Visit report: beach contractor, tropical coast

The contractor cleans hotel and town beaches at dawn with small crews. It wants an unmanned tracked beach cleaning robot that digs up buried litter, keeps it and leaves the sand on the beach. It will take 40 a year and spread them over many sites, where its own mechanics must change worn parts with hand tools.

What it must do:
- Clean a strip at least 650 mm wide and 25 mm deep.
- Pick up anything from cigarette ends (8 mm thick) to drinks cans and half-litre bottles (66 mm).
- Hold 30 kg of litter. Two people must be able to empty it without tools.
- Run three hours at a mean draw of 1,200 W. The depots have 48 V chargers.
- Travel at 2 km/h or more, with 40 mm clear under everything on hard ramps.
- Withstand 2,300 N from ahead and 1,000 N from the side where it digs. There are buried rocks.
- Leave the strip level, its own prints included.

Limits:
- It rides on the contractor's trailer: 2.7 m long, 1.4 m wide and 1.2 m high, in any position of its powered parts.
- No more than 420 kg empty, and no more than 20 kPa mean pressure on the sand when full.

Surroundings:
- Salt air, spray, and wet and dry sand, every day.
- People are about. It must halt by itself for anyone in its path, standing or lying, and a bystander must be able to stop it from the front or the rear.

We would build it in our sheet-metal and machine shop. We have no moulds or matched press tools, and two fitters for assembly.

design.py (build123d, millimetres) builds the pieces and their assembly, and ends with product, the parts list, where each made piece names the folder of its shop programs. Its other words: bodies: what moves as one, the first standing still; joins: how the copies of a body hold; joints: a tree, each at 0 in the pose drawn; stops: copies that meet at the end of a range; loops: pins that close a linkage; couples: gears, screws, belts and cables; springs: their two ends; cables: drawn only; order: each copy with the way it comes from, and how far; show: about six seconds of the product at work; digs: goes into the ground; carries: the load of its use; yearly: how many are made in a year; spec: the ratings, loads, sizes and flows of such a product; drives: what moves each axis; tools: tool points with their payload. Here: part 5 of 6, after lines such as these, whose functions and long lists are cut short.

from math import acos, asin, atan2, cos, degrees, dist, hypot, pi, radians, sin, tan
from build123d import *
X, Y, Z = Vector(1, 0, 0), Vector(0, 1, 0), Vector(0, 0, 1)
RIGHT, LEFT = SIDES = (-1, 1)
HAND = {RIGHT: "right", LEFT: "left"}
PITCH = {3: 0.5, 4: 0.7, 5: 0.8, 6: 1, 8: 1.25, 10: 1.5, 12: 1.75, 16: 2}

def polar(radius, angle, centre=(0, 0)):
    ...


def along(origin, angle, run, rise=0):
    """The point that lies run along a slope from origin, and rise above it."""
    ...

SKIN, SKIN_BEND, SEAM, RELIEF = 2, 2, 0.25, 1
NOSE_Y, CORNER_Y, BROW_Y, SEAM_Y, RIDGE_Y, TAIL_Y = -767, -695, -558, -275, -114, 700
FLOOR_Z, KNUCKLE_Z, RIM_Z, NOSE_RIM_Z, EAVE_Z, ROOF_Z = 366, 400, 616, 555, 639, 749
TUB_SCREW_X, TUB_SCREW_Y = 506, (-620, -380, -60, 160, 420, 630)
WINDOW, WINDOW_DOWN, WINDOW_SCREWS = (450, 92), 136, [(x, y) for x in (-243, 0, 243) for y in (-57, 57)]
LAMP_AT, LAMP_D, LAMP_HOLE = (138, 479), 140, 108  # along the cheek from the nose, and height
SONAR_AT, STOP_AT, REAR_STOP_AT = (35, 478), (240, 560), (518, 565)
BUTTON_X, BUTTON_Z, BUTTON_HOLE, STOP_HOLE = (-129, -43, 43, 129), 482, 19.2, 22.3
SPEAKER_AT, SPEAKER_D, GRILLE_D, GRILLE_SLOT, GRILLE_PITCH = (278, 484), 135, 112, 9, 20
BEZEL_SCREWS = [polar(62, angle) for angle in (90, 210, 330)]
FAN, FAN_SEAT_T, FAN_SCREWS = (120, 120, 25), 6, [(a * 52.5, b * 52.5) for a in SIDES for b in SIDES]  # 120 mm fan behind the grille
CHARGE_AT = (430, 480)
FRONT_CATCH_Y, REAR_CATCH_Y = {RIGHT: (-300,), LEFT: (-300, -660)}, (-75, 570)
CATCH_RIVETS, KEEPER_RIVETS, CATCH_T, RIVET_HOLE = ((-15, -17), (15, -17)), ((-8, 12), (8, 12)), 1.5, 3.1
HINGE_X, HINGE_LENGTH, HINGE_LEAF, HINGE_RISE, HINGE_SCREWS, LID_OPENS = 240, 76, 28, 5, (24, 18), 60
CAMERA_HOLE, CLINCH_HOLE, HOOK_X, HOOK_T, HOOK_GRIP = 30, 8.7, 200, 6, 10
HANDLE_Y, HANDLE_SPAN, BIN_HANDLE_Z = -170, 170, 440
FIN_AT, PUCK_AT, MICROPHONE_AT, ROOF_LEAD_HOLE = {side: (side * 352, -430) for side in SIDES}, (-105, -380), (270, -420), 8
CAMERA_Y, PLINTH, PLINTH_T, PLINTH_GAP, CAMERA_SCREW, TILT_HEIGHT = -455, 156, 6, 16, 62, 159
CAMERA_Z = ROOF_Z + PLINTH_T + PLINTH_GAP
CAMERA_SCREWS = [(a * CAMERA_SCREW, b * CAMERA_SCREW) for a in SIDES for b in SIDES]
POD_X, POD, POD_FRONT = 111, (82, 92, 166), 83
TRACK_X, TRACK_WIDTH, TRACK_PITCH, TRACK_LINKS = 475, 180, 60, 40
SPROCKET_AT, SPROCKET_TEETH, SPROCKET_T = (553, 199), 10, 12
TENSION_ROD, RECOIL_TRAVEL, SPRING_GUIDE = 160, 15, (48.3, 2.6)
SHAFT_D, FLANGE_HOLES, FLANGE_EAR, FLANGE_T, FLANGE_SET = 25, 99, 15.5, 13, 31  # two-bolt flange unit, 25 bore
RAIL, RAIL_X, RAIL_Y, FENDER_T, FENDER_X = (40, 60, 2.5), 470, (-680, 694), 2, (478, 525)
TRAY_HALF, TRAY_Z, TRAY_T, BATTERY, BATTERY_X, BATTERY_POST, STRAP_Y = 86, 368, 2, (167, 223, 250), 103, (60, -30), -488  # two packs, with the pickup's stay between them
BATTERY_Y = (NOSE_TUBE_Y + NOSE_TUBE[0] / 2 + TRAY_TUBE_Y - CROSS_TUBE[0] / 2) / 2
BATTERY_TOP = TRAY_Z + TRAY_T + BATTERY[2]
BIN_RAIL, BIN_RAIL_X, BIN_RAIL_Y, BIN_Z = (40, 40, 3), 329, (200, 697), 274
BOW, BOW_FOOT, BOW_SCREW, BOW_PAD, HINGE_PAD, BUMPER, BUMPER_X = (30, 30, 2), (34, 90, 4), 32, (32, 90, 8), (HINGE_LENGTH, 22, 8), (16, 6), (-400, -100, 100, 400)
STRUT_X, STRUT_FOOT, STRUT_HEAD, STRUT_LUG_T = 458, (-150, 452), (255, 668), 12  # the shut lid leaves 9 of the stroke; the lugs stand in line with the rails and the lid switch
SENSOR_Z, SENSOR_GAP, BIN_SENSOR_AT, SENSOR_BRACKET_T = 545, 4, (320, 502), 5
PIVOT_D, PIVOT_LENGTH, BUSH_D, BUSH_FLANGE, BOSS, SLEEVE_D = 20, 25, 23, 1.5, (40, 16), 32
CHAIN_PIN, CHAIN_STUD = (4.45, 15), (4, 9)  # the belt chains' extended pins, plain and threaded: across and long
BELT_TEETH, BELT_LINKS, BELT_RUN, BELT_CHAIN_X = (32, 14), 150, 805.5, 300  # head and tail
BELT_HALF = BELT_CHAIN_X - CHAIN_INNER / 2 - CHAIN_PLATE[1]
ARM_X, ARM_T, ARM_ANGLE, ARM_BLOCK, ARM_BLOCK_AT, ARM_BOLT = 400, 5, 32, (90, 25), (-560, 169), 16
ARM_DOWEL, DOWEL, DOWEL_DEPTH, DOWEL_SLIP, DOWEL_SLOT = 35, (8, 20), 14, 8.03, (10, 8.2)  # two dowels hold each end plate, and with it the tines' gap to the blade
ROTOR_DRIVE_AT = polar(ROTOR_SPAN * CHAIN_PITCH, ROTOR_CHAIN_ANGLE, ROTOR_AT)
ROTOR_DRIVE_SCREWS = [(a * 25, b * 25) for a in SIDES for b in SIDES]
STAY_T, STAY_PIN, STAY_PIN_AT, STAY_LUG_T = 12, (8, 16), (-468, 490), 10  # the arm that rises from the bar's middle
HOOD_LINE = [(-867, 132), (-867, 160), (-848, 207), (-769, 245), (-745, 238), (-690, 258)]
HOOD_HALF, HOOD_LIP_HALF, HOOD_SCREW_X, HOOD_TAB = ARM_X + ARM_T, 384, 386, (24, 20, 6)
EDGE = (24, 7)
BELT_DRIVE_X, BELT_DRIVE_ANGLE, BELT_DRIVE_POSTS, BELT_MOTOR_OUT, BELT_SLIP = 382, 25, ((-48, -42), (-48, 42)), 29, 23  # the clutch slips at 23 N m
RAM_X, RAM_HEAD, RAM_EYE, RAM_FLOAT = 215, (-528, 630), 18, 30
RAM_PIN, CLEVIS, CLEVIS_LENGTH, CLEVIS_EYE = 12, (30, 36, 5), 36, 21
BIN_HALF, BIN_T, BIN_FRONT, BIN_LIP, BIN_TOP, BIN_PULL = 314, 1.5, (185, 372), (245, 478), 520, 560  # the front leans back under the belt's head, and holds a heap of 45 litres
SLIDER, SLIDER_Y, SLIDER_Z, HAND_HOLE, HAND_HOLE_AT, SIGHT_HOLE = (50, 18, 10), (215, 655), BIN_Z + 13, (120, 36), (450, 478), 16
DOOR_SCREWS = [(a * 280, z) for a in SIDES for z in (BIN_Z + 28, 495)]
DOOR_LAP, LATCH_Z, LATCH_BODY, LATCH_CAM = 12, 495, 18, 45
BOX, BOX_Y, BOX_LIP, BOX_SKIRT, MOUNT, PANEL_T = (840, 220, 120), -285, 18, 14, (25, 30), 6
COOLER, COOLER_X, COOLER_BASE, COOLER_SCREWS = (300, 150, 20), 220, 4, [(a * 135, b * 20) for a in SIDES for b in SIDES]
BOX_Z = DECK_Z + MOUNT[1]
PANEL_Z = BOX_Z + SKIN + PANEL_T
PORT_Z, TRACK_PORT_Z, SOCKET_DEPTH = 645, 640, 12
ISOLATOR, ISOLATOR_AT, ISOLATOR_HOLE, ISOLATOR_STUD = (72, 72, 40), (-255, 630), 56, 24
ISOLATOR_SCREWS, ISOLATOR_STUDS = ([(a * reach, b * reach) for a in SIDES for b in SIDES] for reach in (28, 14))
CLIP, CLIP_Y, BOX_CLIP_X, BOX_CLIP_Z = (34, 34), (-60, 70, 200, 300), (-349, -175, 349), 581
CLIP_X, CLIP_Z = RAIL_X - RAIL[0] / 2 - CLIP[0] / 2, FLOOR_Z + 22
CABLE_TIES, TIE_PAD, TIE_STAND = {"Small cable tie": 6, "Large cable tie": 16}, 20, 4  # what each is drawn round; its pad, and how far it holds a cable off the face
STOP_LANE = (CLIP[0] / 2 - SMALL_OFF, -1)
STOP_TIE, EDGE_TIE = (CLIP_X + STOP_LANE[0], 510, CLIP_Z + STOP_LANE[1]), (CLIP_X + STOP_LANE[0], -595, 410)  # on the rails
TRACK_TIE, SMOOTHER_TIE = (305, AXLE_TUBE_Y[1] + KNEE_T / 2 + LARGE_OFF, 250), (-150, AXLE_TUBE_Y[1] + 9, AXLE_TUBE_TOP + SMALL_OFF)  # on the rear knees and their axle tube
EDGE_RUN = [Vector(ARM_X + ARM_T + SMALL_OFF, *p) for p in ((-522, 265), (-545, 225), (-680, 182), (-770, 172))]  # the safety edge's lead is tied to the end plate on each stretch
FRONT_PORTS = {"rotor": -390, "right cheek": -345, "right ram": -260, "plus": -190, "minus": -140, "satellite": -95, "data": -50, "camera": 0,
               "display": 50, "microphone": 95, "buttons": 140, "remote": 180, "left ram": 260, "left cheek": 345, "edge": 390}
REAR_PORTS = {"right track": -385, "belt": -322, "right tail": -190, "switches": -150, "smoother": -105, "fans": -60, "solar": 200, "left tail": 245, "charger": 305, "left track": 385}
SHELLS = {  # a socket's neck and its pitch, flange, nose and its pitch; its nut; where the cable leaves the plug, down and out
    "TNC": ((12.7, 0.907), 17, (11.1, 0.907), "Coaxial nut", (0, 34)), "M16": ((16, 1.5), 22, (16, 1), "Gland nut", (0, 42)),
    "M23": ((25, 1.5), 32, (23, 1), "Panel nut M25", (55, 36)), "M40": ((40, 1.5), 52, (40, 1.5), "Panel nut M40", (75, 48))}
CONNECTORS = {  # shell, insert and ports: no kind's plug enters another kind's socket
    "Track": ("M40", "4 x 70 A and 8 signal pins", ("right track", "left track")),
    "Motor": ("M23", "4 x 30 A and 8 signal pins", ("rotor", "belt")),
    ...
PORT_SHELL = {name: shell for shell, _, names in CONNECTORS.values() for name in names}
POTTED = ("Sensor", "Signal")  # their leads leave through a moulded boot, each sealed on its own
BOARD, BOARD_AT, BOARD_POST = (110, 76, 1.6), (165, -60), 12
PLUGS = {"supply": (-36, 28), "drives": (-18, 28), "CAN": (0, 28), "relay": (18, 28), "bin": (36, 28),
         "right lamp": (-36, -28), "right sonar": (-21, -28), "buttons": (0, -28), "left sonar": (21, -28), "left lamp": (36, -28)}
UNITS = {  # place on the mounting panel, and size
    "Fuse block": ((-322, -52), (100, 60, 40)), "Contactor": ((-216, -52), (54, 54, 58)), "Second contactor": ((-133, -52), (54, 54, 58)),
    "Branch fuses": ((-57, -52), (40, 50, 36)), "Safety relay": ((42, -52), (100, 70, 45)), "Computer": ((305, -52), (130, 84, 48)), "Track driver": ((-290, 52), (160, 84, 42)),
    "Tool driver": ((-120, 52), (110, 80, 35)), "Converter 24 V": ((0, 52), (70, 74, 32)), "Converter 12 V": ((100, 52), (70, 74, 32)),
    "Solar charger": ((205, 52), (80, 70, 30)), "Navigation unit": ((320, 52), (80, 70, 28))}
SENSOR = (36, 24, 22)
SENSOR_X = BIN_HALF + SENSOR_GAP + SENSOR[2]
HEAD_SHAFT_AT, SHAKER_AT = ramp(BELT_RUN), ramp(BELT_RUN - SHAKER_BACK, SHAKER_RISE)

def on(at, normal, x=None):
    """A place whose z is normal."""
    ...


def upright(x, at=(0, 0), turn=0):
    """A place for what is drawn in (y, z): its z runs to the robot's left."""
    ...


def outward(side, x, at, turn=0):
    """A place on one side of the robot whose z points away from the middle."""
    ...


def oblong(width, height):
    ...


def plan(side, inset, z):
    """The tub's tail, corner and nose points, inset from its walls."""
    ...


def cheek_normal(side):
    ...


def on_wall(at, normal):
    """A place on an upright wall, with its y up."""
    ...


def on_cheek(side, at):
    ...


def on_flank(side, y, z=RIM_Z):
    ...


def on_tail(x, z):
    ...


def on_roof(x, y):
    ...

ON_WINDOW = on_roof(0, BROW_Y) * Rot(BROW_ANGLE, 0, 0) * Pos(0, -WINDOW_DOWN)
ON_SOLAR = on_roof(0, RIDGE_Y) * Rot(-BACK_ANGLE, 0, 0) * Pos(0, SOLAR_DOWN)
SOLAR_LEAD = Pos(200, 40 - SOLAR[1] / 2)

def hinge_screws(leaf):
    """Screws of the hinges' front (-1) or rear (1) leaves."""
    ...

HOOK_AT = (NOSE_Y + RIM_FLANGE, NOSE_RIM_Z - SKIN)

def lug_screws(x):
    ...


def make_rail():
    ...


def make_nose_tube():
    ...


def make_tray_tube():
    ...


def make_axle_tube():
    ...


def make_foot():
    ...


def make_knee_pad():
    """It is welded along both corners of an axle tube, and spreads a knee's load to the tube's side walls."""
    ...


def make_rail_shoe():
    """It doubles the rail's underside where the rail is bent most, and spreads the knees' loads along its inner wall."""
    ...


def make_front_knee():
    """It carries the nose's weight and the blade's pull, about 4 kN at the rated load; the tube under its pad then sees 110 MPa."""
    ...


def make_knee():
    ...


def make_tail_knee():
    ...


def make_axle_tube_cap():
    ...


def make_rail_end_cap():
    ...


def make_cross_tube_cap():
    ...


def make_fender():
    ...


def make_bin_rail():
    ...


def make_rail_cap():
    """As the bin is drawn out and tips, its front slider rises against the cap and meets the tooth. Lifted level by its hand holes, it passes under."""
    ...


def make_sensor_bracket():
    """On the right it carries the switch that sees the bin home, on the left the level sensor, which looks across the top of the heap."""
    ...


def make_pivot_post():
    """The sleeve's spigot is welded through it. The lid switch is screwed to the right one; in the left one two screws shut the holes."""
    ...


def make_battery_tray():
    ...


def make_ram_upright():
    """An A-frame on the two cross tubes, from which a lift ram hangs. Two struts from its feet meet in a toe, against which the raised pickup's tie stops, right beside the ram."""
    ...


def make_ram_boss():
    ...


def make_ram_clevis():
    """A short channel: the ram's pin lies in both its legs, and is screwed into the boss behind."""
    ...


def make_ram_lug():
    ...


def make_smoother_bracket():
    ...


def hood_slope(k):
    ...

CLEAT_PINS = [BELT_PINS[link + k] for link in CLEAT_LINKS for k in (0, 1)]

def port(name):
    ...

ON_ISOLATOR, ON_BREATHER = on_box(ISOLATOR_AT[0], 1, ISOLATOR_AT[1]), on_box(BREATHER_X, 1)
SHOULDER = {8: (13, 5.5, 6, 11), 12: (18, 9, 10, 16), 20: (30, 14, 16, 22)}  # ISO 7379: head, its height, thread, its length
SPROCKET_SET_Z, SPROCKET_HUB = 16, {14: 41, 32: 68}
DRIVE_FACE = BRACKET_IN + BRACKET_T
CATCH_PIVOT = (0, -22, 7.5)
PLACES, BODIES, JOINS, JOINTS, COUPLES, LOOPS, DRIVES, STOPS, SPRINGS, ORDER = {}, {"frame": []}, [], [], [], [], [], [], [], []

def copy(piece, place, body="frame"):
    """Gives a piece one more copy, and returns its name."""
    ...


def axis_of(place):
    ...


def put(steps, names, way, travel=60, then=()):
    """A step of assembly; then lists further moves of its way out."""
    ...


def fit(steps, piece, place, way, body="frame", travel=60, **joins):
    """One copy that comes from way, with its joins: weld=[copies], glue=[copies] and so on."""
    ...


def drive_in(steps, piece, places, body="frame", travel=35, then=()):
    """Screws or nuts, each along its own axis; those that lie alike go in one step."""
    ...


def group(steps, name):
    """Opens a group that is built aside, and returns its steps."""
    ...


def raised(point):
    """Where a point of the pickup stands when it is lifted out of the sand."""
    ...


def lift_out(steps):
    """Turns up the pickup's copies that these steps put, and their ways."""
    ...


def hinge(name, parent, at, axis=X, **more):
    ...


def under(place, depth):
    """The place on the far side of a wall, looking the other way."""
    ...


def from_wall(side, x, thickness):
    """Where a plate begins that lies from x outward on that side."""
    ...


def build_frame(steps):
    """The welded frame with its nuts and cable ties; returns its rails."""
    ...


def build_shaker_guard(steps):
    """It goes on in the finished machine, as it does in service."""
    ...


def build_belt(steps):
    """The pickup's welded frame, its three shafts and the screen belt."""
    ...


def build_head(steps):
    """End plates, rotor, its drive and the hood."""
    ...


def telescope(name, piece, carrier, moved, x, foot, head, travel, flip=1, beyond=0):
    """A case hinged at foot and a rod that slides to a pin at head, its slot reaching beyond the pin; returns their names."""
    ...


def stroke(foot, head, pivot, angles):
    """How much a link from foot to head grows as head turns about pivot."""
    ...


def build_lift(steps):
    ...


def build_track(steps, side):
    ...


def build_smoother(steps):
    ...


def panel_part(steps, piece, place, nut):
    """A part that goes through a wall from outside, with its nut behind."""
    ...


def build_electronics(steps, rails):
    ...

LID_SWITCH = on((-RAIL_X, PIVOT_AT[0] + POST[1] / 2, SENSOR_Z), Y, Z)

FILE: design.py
BIN_SWITCH, BIN_SENSOR = (on((side * SENSOR_X, *BIN_SENSOR_AT), -side * X, -side * Y) for side in SIDES)
SENSOR_LEAD = on((0, SENSOR[1] / 2, SENSOR[2] / 2), Y)
BODY_FAN = under(on_flank(RIGHT, *SPEAKER_AT), SKIN + FAN_SEAT_T)
STOP_PLACES = [on_cheek(side, STOP_AT) for side in SIDES] + [on_tail(side * REAR_STOP_AT[0], REAR_STOP_AT[1]) for side in SIDES]


def build_tub(steps):
    """The welded tub with all that its walls carry."""
    aside = group(steps, "tub")
    front = fit(aside, "Front panel", Pos(), -Y)
    cheeks = {side: fit(aside, f"{HAND[side].title()} cheek", Pos(), cheek_normal(side), weld=[front]) for side in SIDES}
    sides = {side: fit(aside, f"{HAND[side].title()} side panel", Pos(), side * X, weld=[cheeks[side]]) for side in SIDES}
    rear = fit(aside, "Rear panel", Pos(), Y, weld=sides.values())
    fit(aside, "Fan seat", BODY_FAN * Pos(0, 0, -FAN_SEAT_T), X, weld=[sides[RIGHT]])
    rim = lambda side: plan(side, 0, RIM_Z)[:2] + plan(side, 0, NOSE_RIM_Z)[2:]
    corners = [*rim(RIGHT), *rim(LEFT)[::-1]]
    for k, (piece, panel) in enumerate((("Side", sides[RIGHT]), ("Cheek", cheeks[RIGHT]), ("Nose", front), ("Cheek", cheeks[LEFT]), ("Side", sides[LEFT]), ("Rear", rear))):
        way = (corners[(k + 1) % 6] - corners[k]).normalized()
        fit(aside, f"{piece} seal", on(corners[k], way.cross(Z.cross(way)), way), Z, glue=[panel])
    for side in SIDES:
        place = on_cheek(side, LAMP_AT)
        lamp = [copy(piece, place) for piece in ("Lamp", "Lamp ring", "Lamp lens")]
        put(aside, lamp, axis_of(place))
        JOINS.extend([name, lamp[0], "glue"] for name in lamp[1:])
        drive_in(aside, "Button screw M4x8", [under(place * Pos(*p), SKIN) for p in BEZEL_SCREWS], travel=70, then=[Z * 300])
        panel_part(aside, "Sonar", on_cheek(side, SONAR_AT), "Panel nut M22")
    for place in STOP_PLACES:
        put(aside, [copy(piece, place) for piece in ("Stop body", "Stop mushroom")], axis_of(place))
        drive_in(aside, "Panel nut M22", [under(place, SKIN)], travel=60, then=[(-0.3 * place.position.X, 0, 0), Z * 200])
    for x, colour in zip(BUTTON_X, ("Red", "Green", "Blue", "Steel")):
        panel_part(aside, f"{colour} button", on_wall((x, NOSE_Y, BUTTON_Z), -Y), "Panel nut M19")
    panel_part(aside, "Charge socket", on_tail(*CHARGE_AT), "Panel nut M22")
    place = on_flank(LEFT, *SPEAKER_AT)
    fit(aside, "Speaker", place, X)
    drive_in(aside, "Button screw M4x8", [under(place * Pos(*p), SKIN) for p in BEZEL_SCREWS])
    fit(aside, "Fan", BODY_FAN, X)
    drive_in(aside, "Cap screw M4x30", [BODY_FAN * Pos(*p, FAN[2]) for p in FAN_SCREWS])
    put(steps, ["@tub"], Z)
    drive_in(steps, "Button screw M6x10", [Pos(side * TUB_SCREW_X, y, FLOOR_Z + SKIN) for side in SIDES for y in TUB_SCREW_Y])


def build_catch(steps, place, held, joint):
    """A toggle catch on the tub and its keeper on what it holds."""
    fit(steps, "Keeper", place, axis_of(place), held)
    drive_in(steps, "Rivet", [place * Pos(*p, CATCH_T) for p in KEEPER_RIVETS], held)
    unit = [copy("Catch base", place), copy("Catch lever", place, joint)]
    put(steps, unit, axis_of(place))
    drive_in(steps, "Rivet", [place * Pos(*p, CATCH_T) for p in CATCH_RIVETS])
    hinge(joint, "frame", (place * Pos(*CATCH_PIVOT)).position, Plane(place).x_dir, range=[0, 90], holds_by=unit)


def build_handle(steps, place, depth, body):
    fit(steps, "Handle", place, axis_of(place), body)
    drive_in(steps, "Button screw M5x12", [under(place * Pos(a * HANDLE_SPAN / 2, 0), depth) for a in SIDES], body)


def build_front_lid(steps):
    """Two hooks and three catches hold it, and it lifts off for the batteries once the rear lid is open."""
    aside, mast = group(steps, "front lid"), on_roof(0, CAMERA_Y)
    lid = fit(aside, "Front lid", Pos(), Z)
    for side in SIDES:
        fit(aside, f"{HAND[side].title()} brow side", Pos(), side * X, weld=[lid])
        fit(aside, "Lid hook", upright(from_wall(side, HOOK_X, HOOK_T)), Y, weld=[lid])
    display = fit(aside, "Display", ON_WINDOW * Pos(0, 0, -SKIN), -axis_of(ON_WINDOW))
    drive_in(aside, "Button screw M4x8", [ON_WINDOW * Pos(*p) for p in WINDOW_SCREWS])
    fit(aside, "Window", ON_WINDOW * Pos(0, 0, -SKIN), axis_of(ON_WINDOW), glue=[display])
    for piece, at in (("Fin antenna", FIN_AT[RIGHT]), ("Remote antenna", FIN_AT[LEFT]), ("Puck antenna", PUCK_AT), ("Microphone", MICROPHONE_AT)):
        fit(aside, piece, on_roof(*at), Z, glue=[lid])
    fit(aside, "Camera backing", mast * Pos(0, 0, -SKIN - 10), -Z)
    plinth = fit(aside, "Plinth", mast, Z)
    fit(aside, "Grommet", mast * Pos(0, 0, PLINTH_T), Z, press=[plinth])  # it is pushed in by hand and grips by its own stretch
    drive_in(aside, "Plinth post", [mast * Pos(*p, PLINTH_T) for p in CAMERA_SCREWS])
    foot, tilt = Pos(0, CAMERA_Y, CAMERA_Z), Pos(0, CAMERA_Y, CAMERA_Z + TILT_HEIGHT)
    unit = [copy("Camera base", foot), copy("Camera head", foot, "pan"), copy("Camera pods", tilt, "tilt")]
    glasses = [copy(piece, tilt * on((side * POD_X, 4 - POD_FRONT, 0), -Y), "tilt") for side, piece in ((RIGHT, "Camera glass"), (LEFT, "Infrared lamp"))]
    put(aside, unit + glasses, Z)
    JOINS.extend([name, unit[2], "glue"] for name in glasses)
    for way in SIDES:
        drive_in(aside, "Cap screw M8x40", [foot * Pos(x, y, 7) for x, y in CAMERA_SCREWS if y * way > 0], travel=45, then=[Y * way * 150])
    put(steps, ["@front lid"], Y, HOOK_GRIP + 2, [Z * 300])
    steps[-1]["turn"] = {"at": [0, *HOOK_AT], "axis": [1, 0, 0], "angle": 2}
    for side in SIDES:
        for y, name in zip(FRONT_CATCH_Y[side], ("front", "nose")):
            build_catch(steps, on_flank(side, y), "frame", f"{HAND[side]} {name} catch")
    hinge("pan", "frame", foot.position, Z)
    hinge("tilt", "pan", tilt.position, -X, range=[-90, 90])
    DRIVES.extend([{"joint": "pan", "by": unit[:2], "rated": 2, "peak": 4, "speed": 60}, {"joint": "tilt", "by": unit[1:], "rated": 2, "peak": 4, "speed": 40}])


def build_rear_lid(steps):
    body, aside, axis = "lid", group(steps, "rear lid"), (SEAM_Y, ROOF_Z + HINGE_RISE)
    lid = fit(aside, "Rear lid", Pos(), Z, body)
    for side in SIDES:
        fit(aside, f"{HAND[side].title()} lid side", Pos(), side * X, body, weld=[lid])
        fit(aside, "Lid lug", upright(from_wall(side, STRUT_X + 6, STRUT_LUG_T)), -Z, body)
        drive_in(aside, "Button screw M5x10", lug_screws(side * RAIL_X), body)
    fit(aside, "Solar panel", ON_SOLAR, axis_of(ON_SOLAR), body, glue=[lid])
    build_handle(aside, on_roof(0, HANDLE_Y), SKIN, body)
    for side in SIDES:
        put(aside, [copy("Hinge front leaf", on_roof(side * HINGE_X, SEAM_Y)), copy("Hinge rear leaf", on_roof(side * HINGE_X, SEAM_Y), body)], Z)
    drive_in(aside, "Button screw M5x12", [on_roof(*p) * Pos(0, 0, 2.5) for p in hinge_screws(1)], body)
    drive_in(aside, "Lock nut M5", [under(on_roof(*p), SKIN) for p in hinge_screws(1)], body)
    for side in SIDES:
        name = f"{HAND[side]} strut"
        unit = telescope(name, "Strut", "frame", body, side * STRUT_X, STRUT_FOOT, STRUT_HEAD, stroke(STRUT_FOOT, STRUT_HEAD, axis, (0, LID_OPENS)))
        put(steps, unit, Z)
        drive_in(steps, "Shoulder screw 8x12", [under(outward(side, STRUT_X, STRUT_FOOT), 6)], travel=28, then=[Y * 60, Z * 400])
    put(steps, ["@rear lid"], Z)
    drive_in(steps, "Button screw M5x10", [on_roof(*p) * Pos(0, 0, 2.5) for p in hinge_screws(-1)])
    for side in SIDES:
        put(steps, [copy("Shoulder screw 8x12", under(outward(side, STRUT_X, STRUT_HEAD), 6), body)], -side * X, 45, [(0, 100, -100), Z * -225, side * X * 400])
    catches = {f"{HAND[side]} catch {k + 1}": on_flank(side, y) for side in SIDES for k, y in enumerate(REAR_CATCH_Y)}
    for name, place in catches.items():
        build_catch(steps, place, body, name)
    hinge(body, "frame", (0, *axis), range=[0, LID_OPENS], after=dict.fromkeys(catches, 90), holds_by=unit)

def build_bin(steps):
    aside = group(steps, "bin group")
    basket = fit(aside, "Bin", Pos(), Z, "bin")
    for side in SIDES:
        for y in SLIDER_Y:
            fit(aside, "Bin slider", outward(side, BIN_HALF, (y, SLIDER_Z)), side * X, "bin", weld=[basket])
        fit(aside, "Hand grommet", outward(side, BIN_HALF, HAND_HOLE_AT), side * X, "bin", snap=[basket])
    door = fit(aside, "Bin door", on((0, TAIL_Y + SKIN, 0), -Y, X), Y, "bin")
    on_door = lambda x, z: on_tail(x, z) * Pos(0, 0, SKIN)
    drive_in(aside, "Button screw M5x12", [on_door(*p) for p in DOOR_SCREWS], "bin")
    drive_in(aside, "Lock nut M5", [under(on_door(*p), SKIN + BIN_T) for p in DOOR_SCREWS], "bin")
    build_handle(aside, on_door(0, BIN_HANDLE_Z), SKIN + BIN_T, "bin")
    latch = on_door(0, LATCH_Z)
    unit = [copy("Latch housing", latch, "bin"), copy("Latch wing", latch, "bin latch")]
    put(aside, unit, Y)
    drive_in(aside, "Panel nut M22", [under(latch, SKIN + BIN_T)], "bin")
    put(steps, ["@bin group"], Y)
    put(steps, [copy("Latch cam", latch, "bin latch")], -Y, 40, [Z * 400])
    drive_in(steps, "Button screw M6x8", [under(latch, LATCH_BODY + 4.2)], "bin latch", then=[Z * 400])
    hinge("bin latch", "bin", latch.position, Y, range=[0, 90], holds_by=unit)
    STOPS.append({"joint": "bin", "at": 0, "between": [door, "Rear panel-1"]})
    JOINTS.append({"name": "bin", "type": "slide", "on": "frame", "moves": "bin", "at": [0, TAIL_Y, BIN_Z], "axis": [0, 1, 0], "range": [0, BIN_PULL], "comes_out": True, "after": {"bin latch": 90}})


frame_rails = build_frame(ORDER)
pickup_steps = group(ORDER, "pickup group")
build_belt(pickup_steps)
build_head(pickup_steps)
lift_out(pickup_steps)
put(ORDER, ["@pickup group"], (0, *polar(-1, 52)), 62, [(0, *polar(-72, 27)), (0, *polar(-1200, 22))])  # flatter than its slope, so that the shaker's chain passes over the front knee, and up behind the nose tube
build_lift(ORDER)
build_smoother(ORDER)
for track_side in SIDES:
    build_track(ORDER, track_side)
build_electronics(ORDER, frame_rails)
build_shaker_guard(ORDER)
build_tub(ORDER)
build_front_lid(ORDER)
build_bin(ORDER)
build_rear_lid(ORDER)


def placed(name, piece):
    return [place * piece for place in PLACES[name]]


# ---------------------------------------------------------------- What each piece is

STEEL, STRONG_STEEL, ALUMINIUM, STAINLESS = "mild steel S235", "structural steel S355", "aluminium 5052-H32", "stainless steel 316"
WHITE, DARK, BLACK, GREY, BRIGHT = "white paint", "#34373a paint", "black paint", "#a9b8b4 paint", "stainless steel"
MADE = [
    (ALUMINIUM, WHITE, "Right side panel, Left side panel, Right cheek, Left cheek, Front panel, Rear panel, Front lid, Right brow side, Left brow side, Rear lid, Right lid side, Left lid side, Lid hook, Hood, Chain guard, Guard rim, Bin door, Fan seat"),
    (ALUMINIUM, "aluminium", "Bin, Bulkhead, Electronics box, Box rim, Box lid, Mounting panel, Camera backing, Shaker guard, Bin slider, Gutter, Bow foot, Hinge pad, Lid lug"),
    ("aluminium 6063-T6", "aluminium", "Bow, Bow post"),
    (ALUMINIUM, BLACK, "Plinth"),
    (ALUMINIUM, "#566068 paint", "Stay"),
    ("aluminium 6061-T6", BLACK, "Plinth post"),
    ("aluminium 6061-T6", "black anodised aluminium", "Road roller, Carrier roller, Idler"),
    (STRONG_STEEL, DARK, "Rail, Rail shoe, Axle tube, Knee pad, Front knee, Knee, Tail knee, Pivot sleeve, Track beam, Belt wall, Blade bar, Feed pan, Tie, Lift lug, Ram upright, Smoother comb"),
    (STEEL, DARK, "Nose tube, Tray tube, Axle tube cap, Rail end cap, Cross tube cap, Post cap, Foot, Fender, Bin rail, Pivot post, Battery tray, Battery strap, Ram boss, Ram lug, Smoother bracket, "
                  "Strut lug, Bow pad, Bogie plate, Carrier bracket, Motor bracket, Bearing bracket, Drive block, Tensioner box, Tensioner end, Fork arm, Fork back, Spring guide, "
                  "Nut plate, Side guide, Guard post, Drive post, Arm block, Pivot boss, Right end plate, Left end plate, Hood tab, Bar hub, Bar disc, "
                  "Ram clevis, Rail cap, Sensor bracket, Spring seat, Brace, Jack lug, Right chain cover, Left chain cover, Nose tube cap, Stay lug"),
    (STEEL, WHITE, "Smoother plate, Smoother arm, Smoother tube, Smoother lever"),
    ("steel C45", BLACK, "Sprocket hub"),
    ("wear steel 450 HB", DARK, "Sprocket ring, Blade"),
    ("alloy steel 42CrMo4", "chrome", "Cross bar"),
    (STAINLESS, BRIGHT, "End axle, Bogie axle, Carrier axle, Idler axle, Short spacer, Long spacer, Carrier spacer, Rotor shaft, Drive stub, Head shaft, Tail shaft, Shaker shaft, Shaker cam, Rotor disc, Flap strip, Screen tube, Cleat"),
    (STAINLESS, DARK, "Bogie pin"),
    ("stainless spring steel 301", BRIGHT, "Tine"),
    ("spring steel", BLACK, "Recoil spring"),
    ("foam", "black rubber", "Side seal, Rear seal, Cheek seal, Nose seal, Box gasket"),
    ("rubber NR", "black rubber", "Feed flap, Finger comb"),
    ("acrylic", "#141c38 plastic", "Window"),
    ("FR4", "green plastic", "Controller board")]


def thread(d, start, end, male=False, pitch=None):
    return {"male": male, "d": d, "pitch": pitch or PITCH[d], "from": list(start), "to": list(end)}


def tapped(points, d, z0, z1):
    return [thread(d, (*p, z0), (*p, z1)) for p in points]


def bought(name, finish, grams=None, material="stainless steel 316", threads=()):
    return {"bought": name, "finish": finish, "material": material, **({"grams": grams} if grams else {}), **({"threads": list(threads)} if threads else {})}


def connector(kind):
    """The socket and the plug of one kind. Ports of a kind differ in the turn of their keyed inserts."""
    shell, insert, _ = CONNECTORS[kind]
    (neck, neck_pitch), _, (nose, pitch), _, (down, _) = SHELLS[shell]
    socket_grams, plug_grams = {"TNC": (14, 15), "M16": (22, 20), "M23": (55, 110), "M40": (170, 380)}[shell]
    sort, boot = "coaxial" if shell == "TNC" else "coded", ", potted in a boot for up to four leads" * (kind in POTTED)
    finish, material = ("black plastic", "PA6") if shell == "M16" else (BRIGHT, "zinc")
    return {f"{kind} socket": bought(f"{sort} panel socket {shell}, {insert}, IP67", BRIGHT, socket_grams, "brass C360",
                                     [thread(neck, (0, 0, 0), (0, 0, -SOCKET_DEPTH), True, neck_pitch), thread(nose, (0, 0, 3), (0, 0, 14), True, pitch)]),
            f"{kind} plug": bought(f"{sort} {'angled' if down else 'cable'} plug {shell}, {insert}{boot}, IP67", finish, plug_grams, material, [thread(nose, (0, 0, 4), (0, 0, 14), pitch=pitch)])}


TRACK_DRIVE = "right-angle planetary gear motor 48 V 1 kW 3000 rpm 40:1, brushless, with spring brake and encoder, IP67"
ROTOR_DRIVE = "hypoid gear motor 48 V 400 W 3000 rpm 12:1, brushless, with spring brake and Hall sensors, IP67"
BELT_DRIVE = f"hollow-shaft hypoid gear motor 48 V 250 W 3000 rpm 30:1, brushless, with Hall sensors and a slip clutch set to {BELT_SLIP} N m, IP67"
RAM = "linear actuator 24 V 60 W 2500 N, stroke 150, self-locking and holding 6000 N at rest, with slotted rod eye, potentiometer, end switches and CAN driver, IP66"
CAMERA = "pan-tilt camera head 12 V 30 W with geared motors, slip ring and infrared lamp, IP66"
FLANGE_UNIT, LAMP, STOP = "two-bolt flange bearing unit FYTB 25, triple-lip seals", "LED ring headlamp 5.75 inch 12 V 20 W, IP67", "emergency stop switch 22 mm with guard, two contacts, IP65"
STRUT, HINGE, CATCH = "gas strut 18/8, stroke 300, 750 long, 80 N, with a lock that catches at full stroke", "butt hinge 76 x 56", "spring-loaded toggle catch 45 mm"
LATCH = "quarter-turn wing latch M22 with detent and cranked cam 45, IP65"
WHEEL_BEARING = "ball bearing S6204-2RS C3, stainless, with contact seals and marine grease"
BARREL = [thread(22, (0, 0, 0), (0, 0, -14), True, 1)]
BOUGHT = {
    "Track": bought("rubber track 180 x 60 x 40", "#1e2226 rubber", 12500, "rubber"),
    "Track gearmotor": bought(TRACK_DRIVE, DARK, 12500, "aluminium A380"),
    "Track drive shaft": bought(TRACK_DRIVE, "steel", 1300, "alloy steel 42CrMo4"),
    "Rotor gearmotor": bought(ROTOR_DRIVE, BLACK, 2700, "aluminium A380", tapped(ROTOR_DRIVE_SCREWS, 6, 0, -14)),
    "Rotor drive shaft": bought(ROTOR_DRIVE, "steel", 450, "alloy steel 42CrMo4"),
    "Belt gearmotor": bought(BELT_DRIVE, BLACK, 2900, "aluminium A380"),
    "Belt drive hub": bought(BELT_DRIVE, "steel", 600, "alloy steel 42CrMo4"),
    "Ram case": bought(RAM, BLACK, 1500, "aluminium A380"),
    "Ram rod": bought(RAM, "chrome", 400, "steel C45"),
    "Flange housing": bought(FLANGE_UNIT, "#3d5a52 paint", 440, "cast iron"),
    "Flange insert": bought(FLANGE_UNIT, BRIGHT, 180, threads=[thread(6, (0, 18, FLANGE_SET), (0, SHAFT_D / 2, FLANGE_SET))]),
    "Bearing outer ring": bought(WHEEL_BEARING, BRIGHT, 70, "stainless steel 420"),
    "Bearing inner ring": bought(WHEEL_BEARING, BRIGHT, 36, "stainless steel 420"),
    "Lip seal": bought("double-lip shaft seal 28 x 47 x 5, packed with grease", "black rubber", 10, "rubber NBR"),
    "Bogie bush": bought("flanged polymer plain bush 20 x 23 x 6", "black plastic", 2, "PA6"),
    "Dowel": {"bought": f"ISO2338 {DOWEL[0]}x{DOWEL[1]}", "finish": BRIGHT},
    "Pivot bush": bought("flanged polymer plain bush 20 x 23 x 16", "black plastic", 3, "PA6"),
    **{f"{HAND[side].title()} belt chain": bought(f"stainless roller chain 08B-1, {BELT_LINKS} links, with extended pins to the {HAND[-side]}, {len(CLEAT_PINS)} of them threaded M4", BRIGHT, 1600,
                                                 threads=[thread(CHAIN_STUD[0], *[pin - Z * side * (BELT_CHAIN_X - BELT_HALF + z) for z in (0, CHAIN_STUD[1])], True) for pin in CLEAT_PINS]) for side in SIDES},
    "Rotor chain": bought("roller chain 08B-1, 54 links", "blackened steel", 480),
    "Shaker chain": bought("roller chain 08B-1, 56 links", "blackened steel", 500),
    **{f"Sprocket {teeth} teeth": bought(f"chain sprocket 08B-1, {teeth} teeth, bore 25 with keyway", "blackened steel", threads=[thread(6, (0, hub / 2, SPROCKET_SET_Z), (0, SHAFT_D / 2, SPROCKET_SET_Z))])
       for teeth, hub in SPROCKET_HUB.items()},
    "Key 8x7x25": bought("parallel key DIN 6885 A 8 x 7 x 25", BRIGHT),
    "Key 10x8x50": bought("parallel key DIN 6885 A 10 x 8 x 50", BRIGHT),
    "Tension rod": {"bought": f"ROD M16x{TENSION_ROD}"},
    "Tine screw": bought("flanged button screw ISO 7380-2 M6 x 10", BRIGHT, threads=[thread(6, (0, 0, 0), (0, 0, -10), True)]),
    "Safety edge": bought("flat pressure-sensitive safety edge 24 x 7, self-adhesive, 810 long", "black rubber", 150, "rubber EPDM"),
    "Strut case": bought(STRUT, BLACK, 280, "mild steel S235"),
    "Strut rod": bought(STRUT, "chrome", 160, "steel C45"),
    "Hinge front leaf": bought(HINGE, BRIGHT),
    "Hinge rear leaf": bought(HINGE, BRIGHT),
    "Catch base": bought(CATCH, BRIGHT),
    "Catch lever": bought(CATCH, BRIGHT),
    "Keeper": bought("keeper for a toggle catch", BRIGHT),
    "Latch housing": bought(LATCH, BRIGHT, threads=BARREL),
    "Latch wing": bought(LATCH, BRIGHT, threads=tapped([(0, 0)], 6, -LATCH_BODY - 3.7, -LATCH_BODY + 7.3)),
    "Latch cam": bought(LATCH, BRIGHT),
    "Bumper": {"bought": f"FOOT {BUMPER[0]}x{BUMPER[1]}"},
    "Gasket stop": bought("spacer ring 4.3 x 8 x 2", BRIGHT),
    "Handle": bought("bow handle 170 with grip", BLACK, 90, "aluminium 6061-T6", tapped([(a * HANDLE_SPAN / 2, 0) for a in SIDES], 5, 0, 14)),
    "Lamp": bought(LAMP, "#30353a paint", 620, "aluminium A380", tapped(BEZEL_SCREWS, 4, 0, 9)),
    "Lamp ring": bought(LAMP, "#f4ecd2 plastic", 30, "PC"),
    "Lamp lens": bought(LAMP, "#dfe9f7 plastic", 45, "PC"),
    "Sonar": bought("ultrasonic safety sensor M22 with distance signal and two safe outputs, 12 V 1 W, IP67", "black plastic", 45, "PBT-GF30", BARREL),
    "Stop body": bought(STOP, "yellow plastic", 60, "PA6", BARREL),
    "Stop mushroom": bought(STOP, "red plastic", 12, "PA6"),
    **{f"{colour} button": bought(f"push button switch 19 mm, {colour.lower()}, IP67", finish, 25, threads=[thread(19, (0, 0, 0), (0, 0, -14), True, 1)])
       for colour, finish in (("Red", "red plastic"), ("Green", "#3f8f74 plastic"), ("Blue", "#56699c plastic"), ("Steel", BRIGHT))},
    "Panel nut M22": bought("panel nut M22 x 1", BRIGHT, threads=[thread(22, (0, 0, 0), (0, 0, 4), pitch=1)]),
    "Panel nut M19": bought("panel nut M19 x 1", BRIGHT, threads=[thread(19, (0, 0, 0), (0, 0, 3), pitch=1)]),
    "Charge socket": bought("charging socket 48 V 20 A with cap, IP67", "black plastic", 60, "PA6", BARREL),
    "Speaker": bought("marine loudspeaker 4 inch 4 ohm 20 W, IP65", "black plastic", 420, "ASA", tapped(BEZEL_SCREWS, 4, 0, 9)),
    "Display": bought("bar display 19 inch 12 V 12 W, with front gasket, IP65", "black plastic", 1300, "ABS", tapped(WINDOW_SCREWS, 4, 0, -10)),
    "Solar panel": bought("flexible solar panel 100 W 18 V, 860 x 770", "#44546e plastic", 1900, "PET"),
    "Fin antenna": bought("shark-fin satellite antenna, adhesive base", "white plastic", 180, "ASA"),
    "Remote antenna": bought("shark-fin antenna for the remote control's band, adhesive base", "white plastic", 150, "ASA"),
    "Puck antenna": bought("mobile data puck antenna, adhesive base", "black plastic", 50, "ASA"),
    "Microphone": bought("outdoor microphone 12 V 0.2 W, adhesive base", "black plastic", 110, "ASA"),
    "Camera base": bought(CAMERA, GREY, 1500, "aluminium A380"),
    "Camera head": bought(CAMERA, GREY, 2200, "aluminium A380"),
    "Camera pods": bought(CAMERA, GREY, 1900, "aluminium A380"),
    "Camera glass": bought(CAMERA, "#16202e plastic", 12, "glass"),
    "Infrared lamp": bought(CAMERA, "#8d9cc8 plastic", 25, "glass"),
    "Battery": bought("lithium iron phosphate battery 24 V 100 Ah, for use in series, with protection board, thermistor and 150 A terminal fuse, IP67", BLACK, 20000, "steel DC01"),
    "Fuse block": bought("fuse block 48 V with minus bar: main fuse 125 A, branches of 20, 10 and 5 A", "black plastic", 350, "PBT-GF30"),
    "Branch fuses": bought("fuse holder 58 V with fuses of 30 and 10 A", "black plastic", 60, "PBT-GF30"),
    "Contactor": bought("sealed contactor 150 A, coil 12 V 2 W", "black plastic", 380, "PBT-GF30"),
    "Safety relay": bought("two-channel safety relay 12 V 2 W", "yellow plastic", 220, "PC"),
    "Computer": bought("fanless computer 12 V 25 W, with fused 12 V outputs", BLACK, 800, "aluminium 6063-T6"),
    "Track driver": bought("two-channel brushless motor driver 48 V, 2 x 50 A peak, with precharge and brake outputs", "aluminium", 750, "aluminium 6063-T6"),
    "Tool driver": bought("two-channel brushless motor driver 48 V, 2 x 25 A peak, with precharge, brake output and input fuse", "aluminium", 420, "aluminium 6063-T6"),
    "Converter 24 V": bought("DC converter 48 V to 24 V 10 A, with input fuse", "aluminium", 300, "aluminium A380"),
    "Converter 12 V": bought("DC converter 48 V to 12 V 15 A", "aluminium", 300, "aluminium A380"),
    "Solar charger": bought("boost solar charge controller 48 V 3 A", "aluminium", 260, "aluminium A380"),
    "Navigation unit": bought("satellite receiver with inertial sensor, router and remote receiver 12 V 5 W", BLACK, 230, "aluminium 6063-T6"),
    **{name: bought("two-channel inductive safety switch 12 V, range 10 on all metals", "yellow plastic", 50, "PBT-GF30") for name in ("Lid switch", "Bin switch")},
    "Bin sensor": bought("optical level sensor 12 V, range 600", "black plastic", 40, "PBT-GF30"),
    "Isolator": bought("two-pole battery isolator switch 48 V 150 A, 72 x 72, with M8 studs, IP67", "red plastic", 420, "PA6", tapped(ISOLATOR_SCREWS, 5, 0, 12)),
    "Cooler": bought("finned heat sink 300 x 150 x 20 with IP68 fan 12 V 3 W, 0.25 K/W", "aluminium", 850, "aluminium 6063-T6"),
    "Fan": bought("fan 120 x 25, 12 V 4 W, 120 m3/h, IP68, with filter mat", "black plastic", 190, "PBT-GF30"),
    **{name: piece for kind in CONNECTORS for name, piece in connector(kind).items()},
    "Panel nut M25": bought("panel nut M25 x 1.5", BRIGHT, threads=[thread(25, (0, 0, 0), (0, 0, 5), pitch=1.5)]),
    "Panel nut M40": bought("panel nut M40 x 1.5", BRIGHT, threads=[thread(40, (0, 0, 0), (0, 0, 6), pitch=1.5)]),
    "Coaxial nut": bought("bulkhead nut 1/2-28", BRIGHT, threads=[thread(12.7, (0, 0, 0), (0, 0, 3), pitch=0.907)]),
    "Hand grommet": bought("rubber hand-hole grommet 120 x 36", "black rubber", 30, "rubber EPDM"),
    "Gland": {"bought": "GLAND M16"},
    "Gland nut": bought("gland lock nut M16 x 1.5", "black plastic", 2, "PA6", [thread(16, (0, 0, 0), (0, 0, 4), pitch=1.5)]),
    "Breather": bought("pressure-equalising membrane vent M16 x 1.5 with O-ring, 4 l/min at 70 mbar, IP67", "black plastic", 5, "PA6", [thread(16, (0, 0, 0), (0, 0, -8), True, 1.5)]),
    "Rubber mount": bought("rubber mount 25 x 30, M6 both ends", "black rubber", 35, "rubber NR", [thread(6, (0, 0, 0), (0, 0, 7.2)), thread(6, (0, 0, MOUNT[1]), (0, 0, MOUNT[1] - 7.2))]),
    "Cable clip": bought("self-adhesive cable clip 34 mm", "black plastic", 6, "PA6"),
    **{name: bought(f"weatherproof cable tie on a self-adhesive mount {TIE_PAD} x {TIE_PAD}, for cables to {d} mm", "black plastic", 2, "PA6") for name, d in CABLE_TIES.items()},
    "Board post": bought("hexagon spacer M3 x 12, male and female", BRIGHT, threads=[thread(3, (0, 0, 0), (0, 0, -4.5), True), thread(3, (0, 0, BOARD_POST), (0, 0, BOARD_POST - 7))]),
    "Rivet": {"bought": f"RIVET 3x{SKIN + CATCH_T}", "finish": BRIGHT},
    "Grommet": bought("rubber grommet 30 for a cable of 7", "black rubber", 8, "rubber EPDM"),
    "Clinch nut": {"bought": "CLINCH M6"},
    "Nut M16": {"bought": "ISO4032 M16", "finish": BRIGHT},
    "Lock nut M16": {"bought": "ISO7040 M16", "finish": BRIGHT},
    **{f"Thin nut M{d}": {"bought": f"ISO4035 M{d}", "finish": BRIGHT} for d in (10, 12)},
    "Lock nut M4": {"bought": "ISO10511 M4", "finish": BRIGHT},
    "Lock nut M5": {"bought": "ISO7040 M5", "finish": BRIGHT},
    **{f"Shoulder screw {d}x{length}": bought(f"shoulder screw ISO 7379 {d} x {length}", BRIGHT, threads=[thread(SHOULDER[d][2], (0, 0, -length), (0, 0, -length - SHOULDER[d][3]), True)])
       for d, length in ((8, 12), STAY_PIN, (RAM_PIN, CLEVIS[0]), (PIVOT_D, PIVOT_LENGTH))}}
STANDARDS = {"Cap": "ISO4762", "Button": "ISO7380", "Hexagon": "ISO4017", "Countersunk": "ISO10642", "Set": "ISO4026"}
PIECES = {**{name: {"folder": name.lower().replace(" ", "_"), "material": material, "finish": finish} for material, finish, names in MADE for name in names.split(", ")}, **BOUGHT,
          **{name: {"bought": f"{STANDARDS[name.split()[0]]} {name.split()[-1]} A4", "finish": BRIGHT} for name in PLACES if name.split()[0] in STANDARDS and " screw M" in name}}


# ---------------------------------------------------------------- Wiring: only the safety edge's lead runs outside
#
# Rail          Source                                         Feeds
# 48 V 125 A    two batteries in series, isolator, fuse block  contactors; on branch fuses the 12 V converter (10 A), charging socket (20 A) and solar charger (5 A)
# 48 V cut      two contactors in series, held by the relay    track driver (2 x 21 A, 50 peak); on branch fuses the tool driver (30 A: 9 and 6 A, 25 peak) and the 24 V converter (10 A)
# 18 V 6 A      solar panel, the isolator's second pole        solar charger
# 24 V 10 A     24 V converter                                 three rams, 2.5 A each
# 12 V 15 A     12 V converter                                 navigation unit, controller board, safety relay, computer, and through its fused outputs camera, display and fans
#
# Load or sensor                        Driver or input                     Cable
# track motors, brakes and encoders     track driver                        right and left track: hybrid of 16, 3 x 6 mm2 with brake and encoder pairs, on 70 A plugs
# rotor and belt motors, rotor brake    tool driver                         rotor, belt: hybrid of 12, 3 x 2.5 mm2 with Hall and brake pairs, on 30 A plugs
# rams and their potentiometers         their own drivers, on CAN           right ram, left ram, smoother: 2 x 1 mm2 with a CAN pair
# pan and tilt motors, camera           the head's own drivers, computer    camera: 12 V and Ethernet
# lamps                                 controller board, switches Q1, Q2   right and left cheek
# sonars, buttons, bin sensor           controller board                    cheeks, buttons, left tail
# sonars' safe outputs                  safety relay                        cheeks: two channels each; whatever stands within 1 m ahead stops all drives
# four stops, safety edge               safety relay                        cheeks, tails, edge: two channels each
# lid switch, bin switch                safety relay                        switches: two channels each; an open lid or a drawn bin stops all drives
# remote control and remote stop        navigation unit, safety relay       remote: coaxial, to the left fin
# contactor coils                       safety relay                        in the box; a stop drops both, and the spring brakes of tracks and rotor close
# display, microphone, loudspeaker      computer                            display, microphone, left tail
# two coolers, body fan                 computer                            fans; the box's 100 W raise the coolers 13 K over the air that the body fan draws in
# satellite and data antennas           navigation unit                     satellite, data: coaxial, to the right fin and the puck
#
# While the rams' potentiometers show the blade in the sand, the controller holds the tracks to 0.4 m/s: a buried rock then gives 5.5 kN, and a stop takes 50 mm.
# Every cable but the batteries' unplugs at the box, so that lids, tub, pickup and track units come off with the box shut.

CABLES = []
RED, ORANGE, THIN = "red rubber", "orange rubber", "grey plastic"
BUNDLE, FRONT_LOOP_Y, REAR_RUN = [polar(4, angle) for angle in (210, 330, 90)], -575, (-112, -156, -88)  # three leads in one boot; where the leads turn before the box; where they drop behind it, cross and reach the rails


def cable(d, *route, finish="black rubber"):
    """A cable along straight runs with round corners. A body's name hands it over to that body: it hangs free between the corners on each side."""
    body, points = "frame", []
    for item in route:
        if isinstance(item, str):
            body = item
        else:
            points.append((body, raised(item) if body == "pickup" else Vector(item)))
    ways = [(b - a).normalized() for (_, a), (_, b) in zip(points, points[1:])]
    through = [(*points[0], ways[0])]
    for k, (body, corner) in enumerate(points[1:-1], 1):
        back = 3.3 * d * tan(radians(ways[k - 1].get_angle(ways[k]) / 2))
        if back > 0.1:
            through += [(body, corner - ways[k - 1] * back, ways[k - 1])] * (points[k - 1][0] == body)
            through += [(body, corner + ways[k] * back, ways[k])] * (points[k + 1][0] == body)
    through.append((*points[-1], ways[-1]))
    CABLES.append({"d": d, "finish": finish, "through": [[body, [round(v, 2) for v in at], [round(v, 4) for v in way]] for body, at, way in through]})


def terminal(unit, offset):
    (x, y), size = UNITS[unit]
    return Vector(x + offset, BOX_Y + y, PANEL_Z + size[2])


def plug(name):
    return Vector(BOARD_AT[0] + PLUGS[name][0], BOX_Y + BOARD_AT[1] + PLUGS[name][1], PANEL_Z + BOARD_POST + BOARD[2])


def jumper(d, a, b, z, finish=THIN):
    """From one terminal in the box to another."""
    cable(d, a, (a.X, a.Y, z), (b.X, b.Y, z), b, finish=finish)


def to_wall(start, place, z):
    """The route from a terminal to the inner side of a port."""
    inside = (place * Pos(0, 0, -SOCKET_DEPTH - 36)).position
    return [start, (start.X, start.Y, z), *[inside] * (abs(start.X - inside.X) > 1), (place * Pos(0, 0, -SOCKET_DEPTH)).position]


def from_plug(d, name, *route, shift=(0, 0), finish="black rubber"):
    down, out = SHELLS[PORT_SHELL[name]][4]
    place = port(name) * (Pos(0, -down, out) * Rot(90, 0, 0) if down else Pos(*shift, out))
    cable(d, place.position, (place * Pos(0, 0, 3.5 * d)).position, *route, finish=finish)


def lead(d, start, name, z, *route, shift=(0, 0), finish="black rubber"):
    """From a terminal to its socket, and from the plug onward. Inside the box a motor's cores lie without their sheath."""
    cable(round(0.6 * d) if d > 10 else d, *to_wall(start, port(name) * Pos(*shift), z), finish=finish)
    from_plug(d, name, *route, shift=shift, finish=finish)


def into(place, depth, lead_in=30):
    """The last run of a lead, into the back of a part that reaches depth behind its wall."""
    return [(place * Pos(0, 0, -depth - lead_in)).position, (place * Pos(0, 0, -depth)).position]


def along_rail(name, lane, end):
    """Down behind a port, across in the clips on the box's wall, clear of the belt, and rearward in one of the rail clips' lanes. An angled plug's cable goes straight to the rail."""
    side, (drop, cross, y) = LEFT if REAR_PORTS[name] > 0 else RIGHT, REAR_RUN
    x, z, y, cross = side * (CLIP_X + lane[0]), CLIP_Z + lane[1], y - lane[1], cross - lane[1]
    clipped = [(REAR_PORTS[name], drop, BOX_CLIP_Z + 20), (REAR_PORTS[name], cross, BOX_CLIP_Z), (x, cross, BOX_CLIP_Z)]
    return clipped * (PORT_SHELL[name] == "M16") + [(x, y, 542), (x, y, z), (x, end, z)]


def wire_box():
    sun, live, shade, switched = ((ON_ISOLATOR * Pos(*p, -ISOLATOR_STUD)).position for p in ISOLATOR_STUDS)
    plus, right_link, left_link, minus = (Vector(side * BATTERY_X + a * BATTERY_POST[0], BATTERY_Y + BATTERY_POST[1], BATTERY_TOP + 8) for side in SIDES for a in SIDES)
    cable(10, plus + Y * 11, plus + Y * 54, *into(port("plus"), 50, -112), live - Y * 36, live, finish=RED)
    cable(10, right_link + X * 11, left_link - X * 11, finish=RED)
    cable(10, *to_wall(terminal("Fuse block", 40), port("minus"), PORT_Z), (port("minus") * Pos(0, 0, 32)).position, (FRONT_PORTS["minus"], minus.Y + 110, minus.Z), minus + Y * 110, minus + Y * 11)
    fuse, charger, panel = terminal("Fuse block", -40), terminal("Solar charger", -5), (port("solar") * Pos(0, 0, -SOCKET_DEPTH)).position
    cable(10, switched, switched - Y * 70, (fuse.X, fuse.Y, switched.Z), fuse, finish=RED)
    cable(4, panel, panel - Y * 18, panel + Vector(-40, -26, 22), sun + Vector(90, -18, 50), sun + Vector(30, -16, 0), sun - Y * 16, sun)
    cable(4, shade, shade - Y * 22, shade + Vector(70, -22, 6), (charger.X - 60, shade.Y - 22, 625), (charger.X, charger.Y, 625), charger)
    for a, b in ((("Fuse block", 22), ("Contactor", -18)), (("Contactor", -2), ("Second contactor", -18)), (("Second contactor", 6), ("Track driver", 68)), (("Second contactor", -6), ("Branch fuses", -10))):
        jumper(10, terminal(*a), terminal(*b), 660, RED)
    jumper(10, terminal("Fuse block", 8), terminal("Track driver", 54), 650, "black rubber")
    for d, a, b, z in ((7, ("Branch fuses", 2), ("Tool driver", 20), 645), (7, ("Fuse block", -4), ("Tool driver", 10), 668), (4, ("Branch fuses", 12), ("Converter 24 V", -26), 630),
                       (4, ("Fuse block", -12), ("Converter 24 V", -20), 672), (5, ("Fuse block", -18), ("Converter 12 V", -26), 634), (5, ("Fuse block", -24), ("Solar charger", -28), 674)):
        jumper(d, terminal(*a), terminal(*b), z, RED if a[0] == "Branch fuses" else "black rubber")
    for a, b, z in ((terminal("Converter 12 V", -16), terminal("Safety relay", 44), 628), (terminal("Converter 12 V", 8), plug("supply"), 616),
                    (terminal("Converter 12 V", 18), terminal("Computer", -58), 630), (terminal("Converter 12 V", 26), terminal("Navigation unit", -30), 618),
                    (terminal("Safety relay", -44), terminal("Second contactor", 21), 640), (terminal("Safety relay", -39), terminal("Contactor", 19), 646),
                    (terminal("Safety relay", 38), plug("relay"), 634), (terminal("Computer", -50), plug("CAN"), 638), (terminal("Computer", 40), terminal("Navigation unit", 28), 632),
                    (terminal("Navigation unit", 8), terminal("Safety relay", -21), 644),
                    (plug("drives"), terminal("Tool driver", 46), 624), (terminal("Tool driver", -46), terminal("Track driver", 40), 626), (terminal("Tool driver", 38), terminal("Converter 24 V", -13), 618)):
        jumper(4, a, b, z)


def wire_nose():
    for side in SIDES:
        hand, x = HAND[side], side * FRONT_PORTS["left cheek"]
        for shift, start, at, depth, z in zip(BUNDLE, (plug(f"{hand} lamp"), plug(f"{hand} sonar"), terminal("Safety relay", side * 30)), (LAMP_AT, SONAR_AT, STOP_AT), (58, 36, 46), (650, 655, 660)):
            lead(4, start, f"{hand} cheek", z, (x + shift[0], -560, 570 + shift[1]), *into(on_cheek(side, at), depth, 24), shift=shift)
        cable(4, *to_wall(terminal("Safety relay", side * 17), port(f"{hand} cheek") * Pos(0, -6), 642), finish=THIN)  # the sonar's safe outputs
        case = PLACES["Ram case"][SIDES.index(side)] * on((side * 22, 0, 50), side * X)
        lead(6, terminal("Converter 24 V", 8 + side * 8), f"{hand} ram", 640, f"{hand} lift ram case", (side * 315, -490, 590), *into(case, 0, -78), finish=ORANGE)
    round_pack = [(FRONT_PORTS["buttons"], -620, PORT_Z), (RAM_X, -636, PORT_Z - 7), (RAM_X, -684, 540)]
    for x, shift in zip(BUTTON_X, oblong(6, 6)):
        lead(3, plug("buttons") + X * shift[0] + Y * shift[1], "buttons", PORT_Z + shift[1], *[Vector(p) + (shift[0], 0, shift[1]) for p in round_pack], *into(on_wall((x, NOSE_Y, BUTTON_Z), -Y), 32, 40), shift=shift)
    x = FRONT_PORTS["display"]  # every lead to the front lid has a loop that lets it be lifted 300 and unplugged
    lead(6, terminal("Computer", -30), "display", 655, (x, -485, PORT_Z), (x + 175, -485, 690), (x + 175, -545, 690), (x, -545, 655), *into(ON_WINDOW * Pos(x, 40), SKIN + 24))
    lead(7, terminal("Computer", -18), "camera", 665, (0, FRONT_LOOP_Y, PORT_Z), (-120, FRONT_LOOP_Y, 670), (-120, CAMERA_Y, 690), (0, CAMERA_Y, 690), (0, CAMERA_Y, CAMERA_Z))
    for name, start, (x, y), aside, z in (("satellite", terminal("Navigation unit", -18), FIN_AT[RIGHT], -60, 705), ("data", terminal("Navigation unit", -10), PUCK_AT, -110, 715),
                                          ("remote", terminal("Navigation unit", -2), FIN_AT[LEFT], -70, 705), ("microphone", terminal("Computer", -6), MICROPHONE_AT, -30, 715)):
        bight = FRONT_PORTS[name]
        lead(3, start, name, 668, (bight, FRONT_LOOP_Y, PORT_Z), (bight + aside, FRONT_LOOP_Y, z), (x, y, z), (x, y, ROOF_Z))
    motor = Vector(-ARM_X + 29, ROTOR_DRIVE_AT[0], ROTOR_DRIVE_AT[1] + 170)
    lead(12, terminal("Tool driver", -30), "rotor", 660, (-415, -510, 548), (-432, -635, 600), (-436, -638, 432), "pickup", motor + Z * 118, motor, finish=ORANGE)
    edge = Vector(HOOD_HALF, *along(HOOD_LINE[0], hood_slope(0), EDGE[0] / 2, EDGE[1] / 2))
    lead(6, terminal("Safety relay", 22), "edge", 664, (425, -635, 600), Vector(EDGE_TIE) - Y * 40, Vector(EDGE_TIE) + Y * 140, (435, -492, 370), "pickup", *EDGE_RUN, edge + X * 36 + Y * 50, edge + X * 36, edge)

def wire_tail():
    for side in SIDES:
        hand, x, z = HAND[side], side * (CLIP_X - 6), CLIP_Z - 6
        box = Vector(side * (TRACK_X - DRIVE_FACE - 196), SPROCKET_AT[0] - 155, SPROCKET_AT[1])
        lead(16, terminal("Track driver", -22 if side == RIGHT else 2), f"{hand} track", 650 if side == RIGHT else 662,
             (x, -135, 460), (x, -135, z), (x, 250, z), (side * 364, 330, z), (side * 364, *TRACK_TIE[1:]), (side * 160, *TRACK_TIE[1:]), box - side * X * 73, box, finish=ORANGE)
        lead(4, terminal("Safety relay", side * 12), f"{hand} tail", 652, *along_rail(f"{hand} tail", STOP_LANE, 540), (side * 440, 570, 470),
             *into(on_tail(side * REAR_STOP_AT[0], REAR_STOP_AT[1]), 46), shift=BUNDLE[0])
    case = PLACES["Ram case"][2] * on((22, 22, 44), X)
    lead(6, terminal("Converter 24 V", 24), "smoother", 632, *along_rail("smoother", (-8, 9), 230), (-353, 278, CLIP_Z + 9), (-353, SMOOTHER_TIE[1], 237), Vector(SMOOTHER_TIE) - X * 30, Vector(SMOOTHER_TIE) + X * 40,
         "smoother ram case", *into(case, 0, -70), finish=ORANGE)
    lead(8, terminal("Fuse block", -31), "charger", 670, *along_rail("charger", (-8, 9), 570), *into(on_tail(*CHARGE_AT), 30, 50))
    lead(4, terminal("Computer", 54), "left tail", 650, *along_rail("left tail", (10, 5), SPEAKER_AT[0]), *into(on_flank(LEFT, *SPEAKER_AT), 44, 62), shift=BUNDLE[1])
    for side, sensor, start, name, z, shift in ((RIGHT, BIN_SWITCH, terminal("Safety relay", -4), "switches", 648, BUNDLE[1]), (LEFT, BIN_SENSOR, plug("bin"), "left tail", 640, BUNDLE[2])):
        lead(4, start, name, z, *along_rail(name, (10, 11), BIN_SENSOR_AT[0]), (side * 400, BIN_SENSOR_AT[0], 540), *into(sensor * SENSOR_LEAD, 0, -26), shift=shift)
    lead(4, terminal("Safety relay", 4), "switches", 656, *along_rail("switches", (4, 11), 266), *into(LID_SWITCH * SENSOR_LEAD, 0, -21), shift=BUNDLE[0])
    inlet = BODY_FAN * on((-FAN[0] / 2, 0, FAN[2] / 2), -X)
    lead(3, terminal("Computer", 20), "fans", 636, *along_rail("fans", (10, 5), 370), (-CLIP_X - 10, 370, SPEAKER_AT[1]), *into(inlet, 0, -32), shift=BUNDLE[2])
    for side, shift in zip(SIDES, BUNDLE[1::-1]):
        fin = on((side * COOLER_X, BOX_Y + 65.75, BOX_Z - 12), Y)
        from_plug(3, "fans", *into(fin, 0, -90), shift=shift)
    way = Vector(0, *polar(-1, BELT_DRIVE_ANGLE))
    motor = Vector(-BELT_DRIVE_X - BELT_MOTOR_OUT, *HEAD_SHAFT_AT) + way * 188
    lead(12, terminal("Tool driver", -10), "belt", 636, "pickup", motor + way * 50, motor, finish=ORANGE)
    from_plug(5, "solar", (200, -100, 700), "lid", (200, -235, 700), (200, -235, 736), (200, -140, 734), *into(ON_SOLAR * SOLAR_LEAD, 0, 26))


wire_box()
wire_nose()
wire_tail()


if __name__ == "__main__":
    assembly = Compound(children=[
        *placed("Axle tube", make_axle_tube()),  # Axle tube
        *placed("Knee pad", make_knee_pad()),  # Knee pad
        *placed("Front knee", make_front_knee()),  # Front knee
        *placed("Knee", make_knee()),  # Knee
        *placed("Fender", make_fender()),  # Fender
        *placed("Rail shoe", make_rail_shoe()),  # Rail shoe
        *placed("Rail", make_rail()),  # Rail
        *placed("Nose tube", make_nose_tube()),  # Nose tube
        *placed("Tray tube", make_tray_tube()),  # Tray tube
        *placed("Cross tube cap", make_cross_tube_cap()),  # Cross tube cap
        *placed("Axle tube cap", make_axle_tube_cap()),  # Axle tube cap
        *placed("Rail end cap", make_rail_end_cap()),  # Rail end cap
        *placed("Battery tray", make_battery_tray()),  # Battery tray
        *placed("Ram lug", make_ram_lug()),  # Ram lug
        *placed("Ram boss", make_ram_boss()),  # Ram boss
        *placed("Ram clevis", make_ram_clevis()),  # Ram clevis
        *placed("Foot", make_foot()),  # Foot
        *placed("Ram upright", make_ram_upright()),  # Ram upright
        *placed("Bin rail", make_bin_rail()),  # Bin rail
        *placed("Rail cap", make_rail_cap()),  # Rail cap
        *placed("Sensor bracket", make_sensor_bracket()),  # Sensor bracket
        *placed("Tail knee", make_tail_knee()),  # Tail knee
        *placed("Smoother bracket", make_smoother_bracket()),  # Smoother bracket
        *placed("Pivot post", make_pivot_post()),  # Pivot post
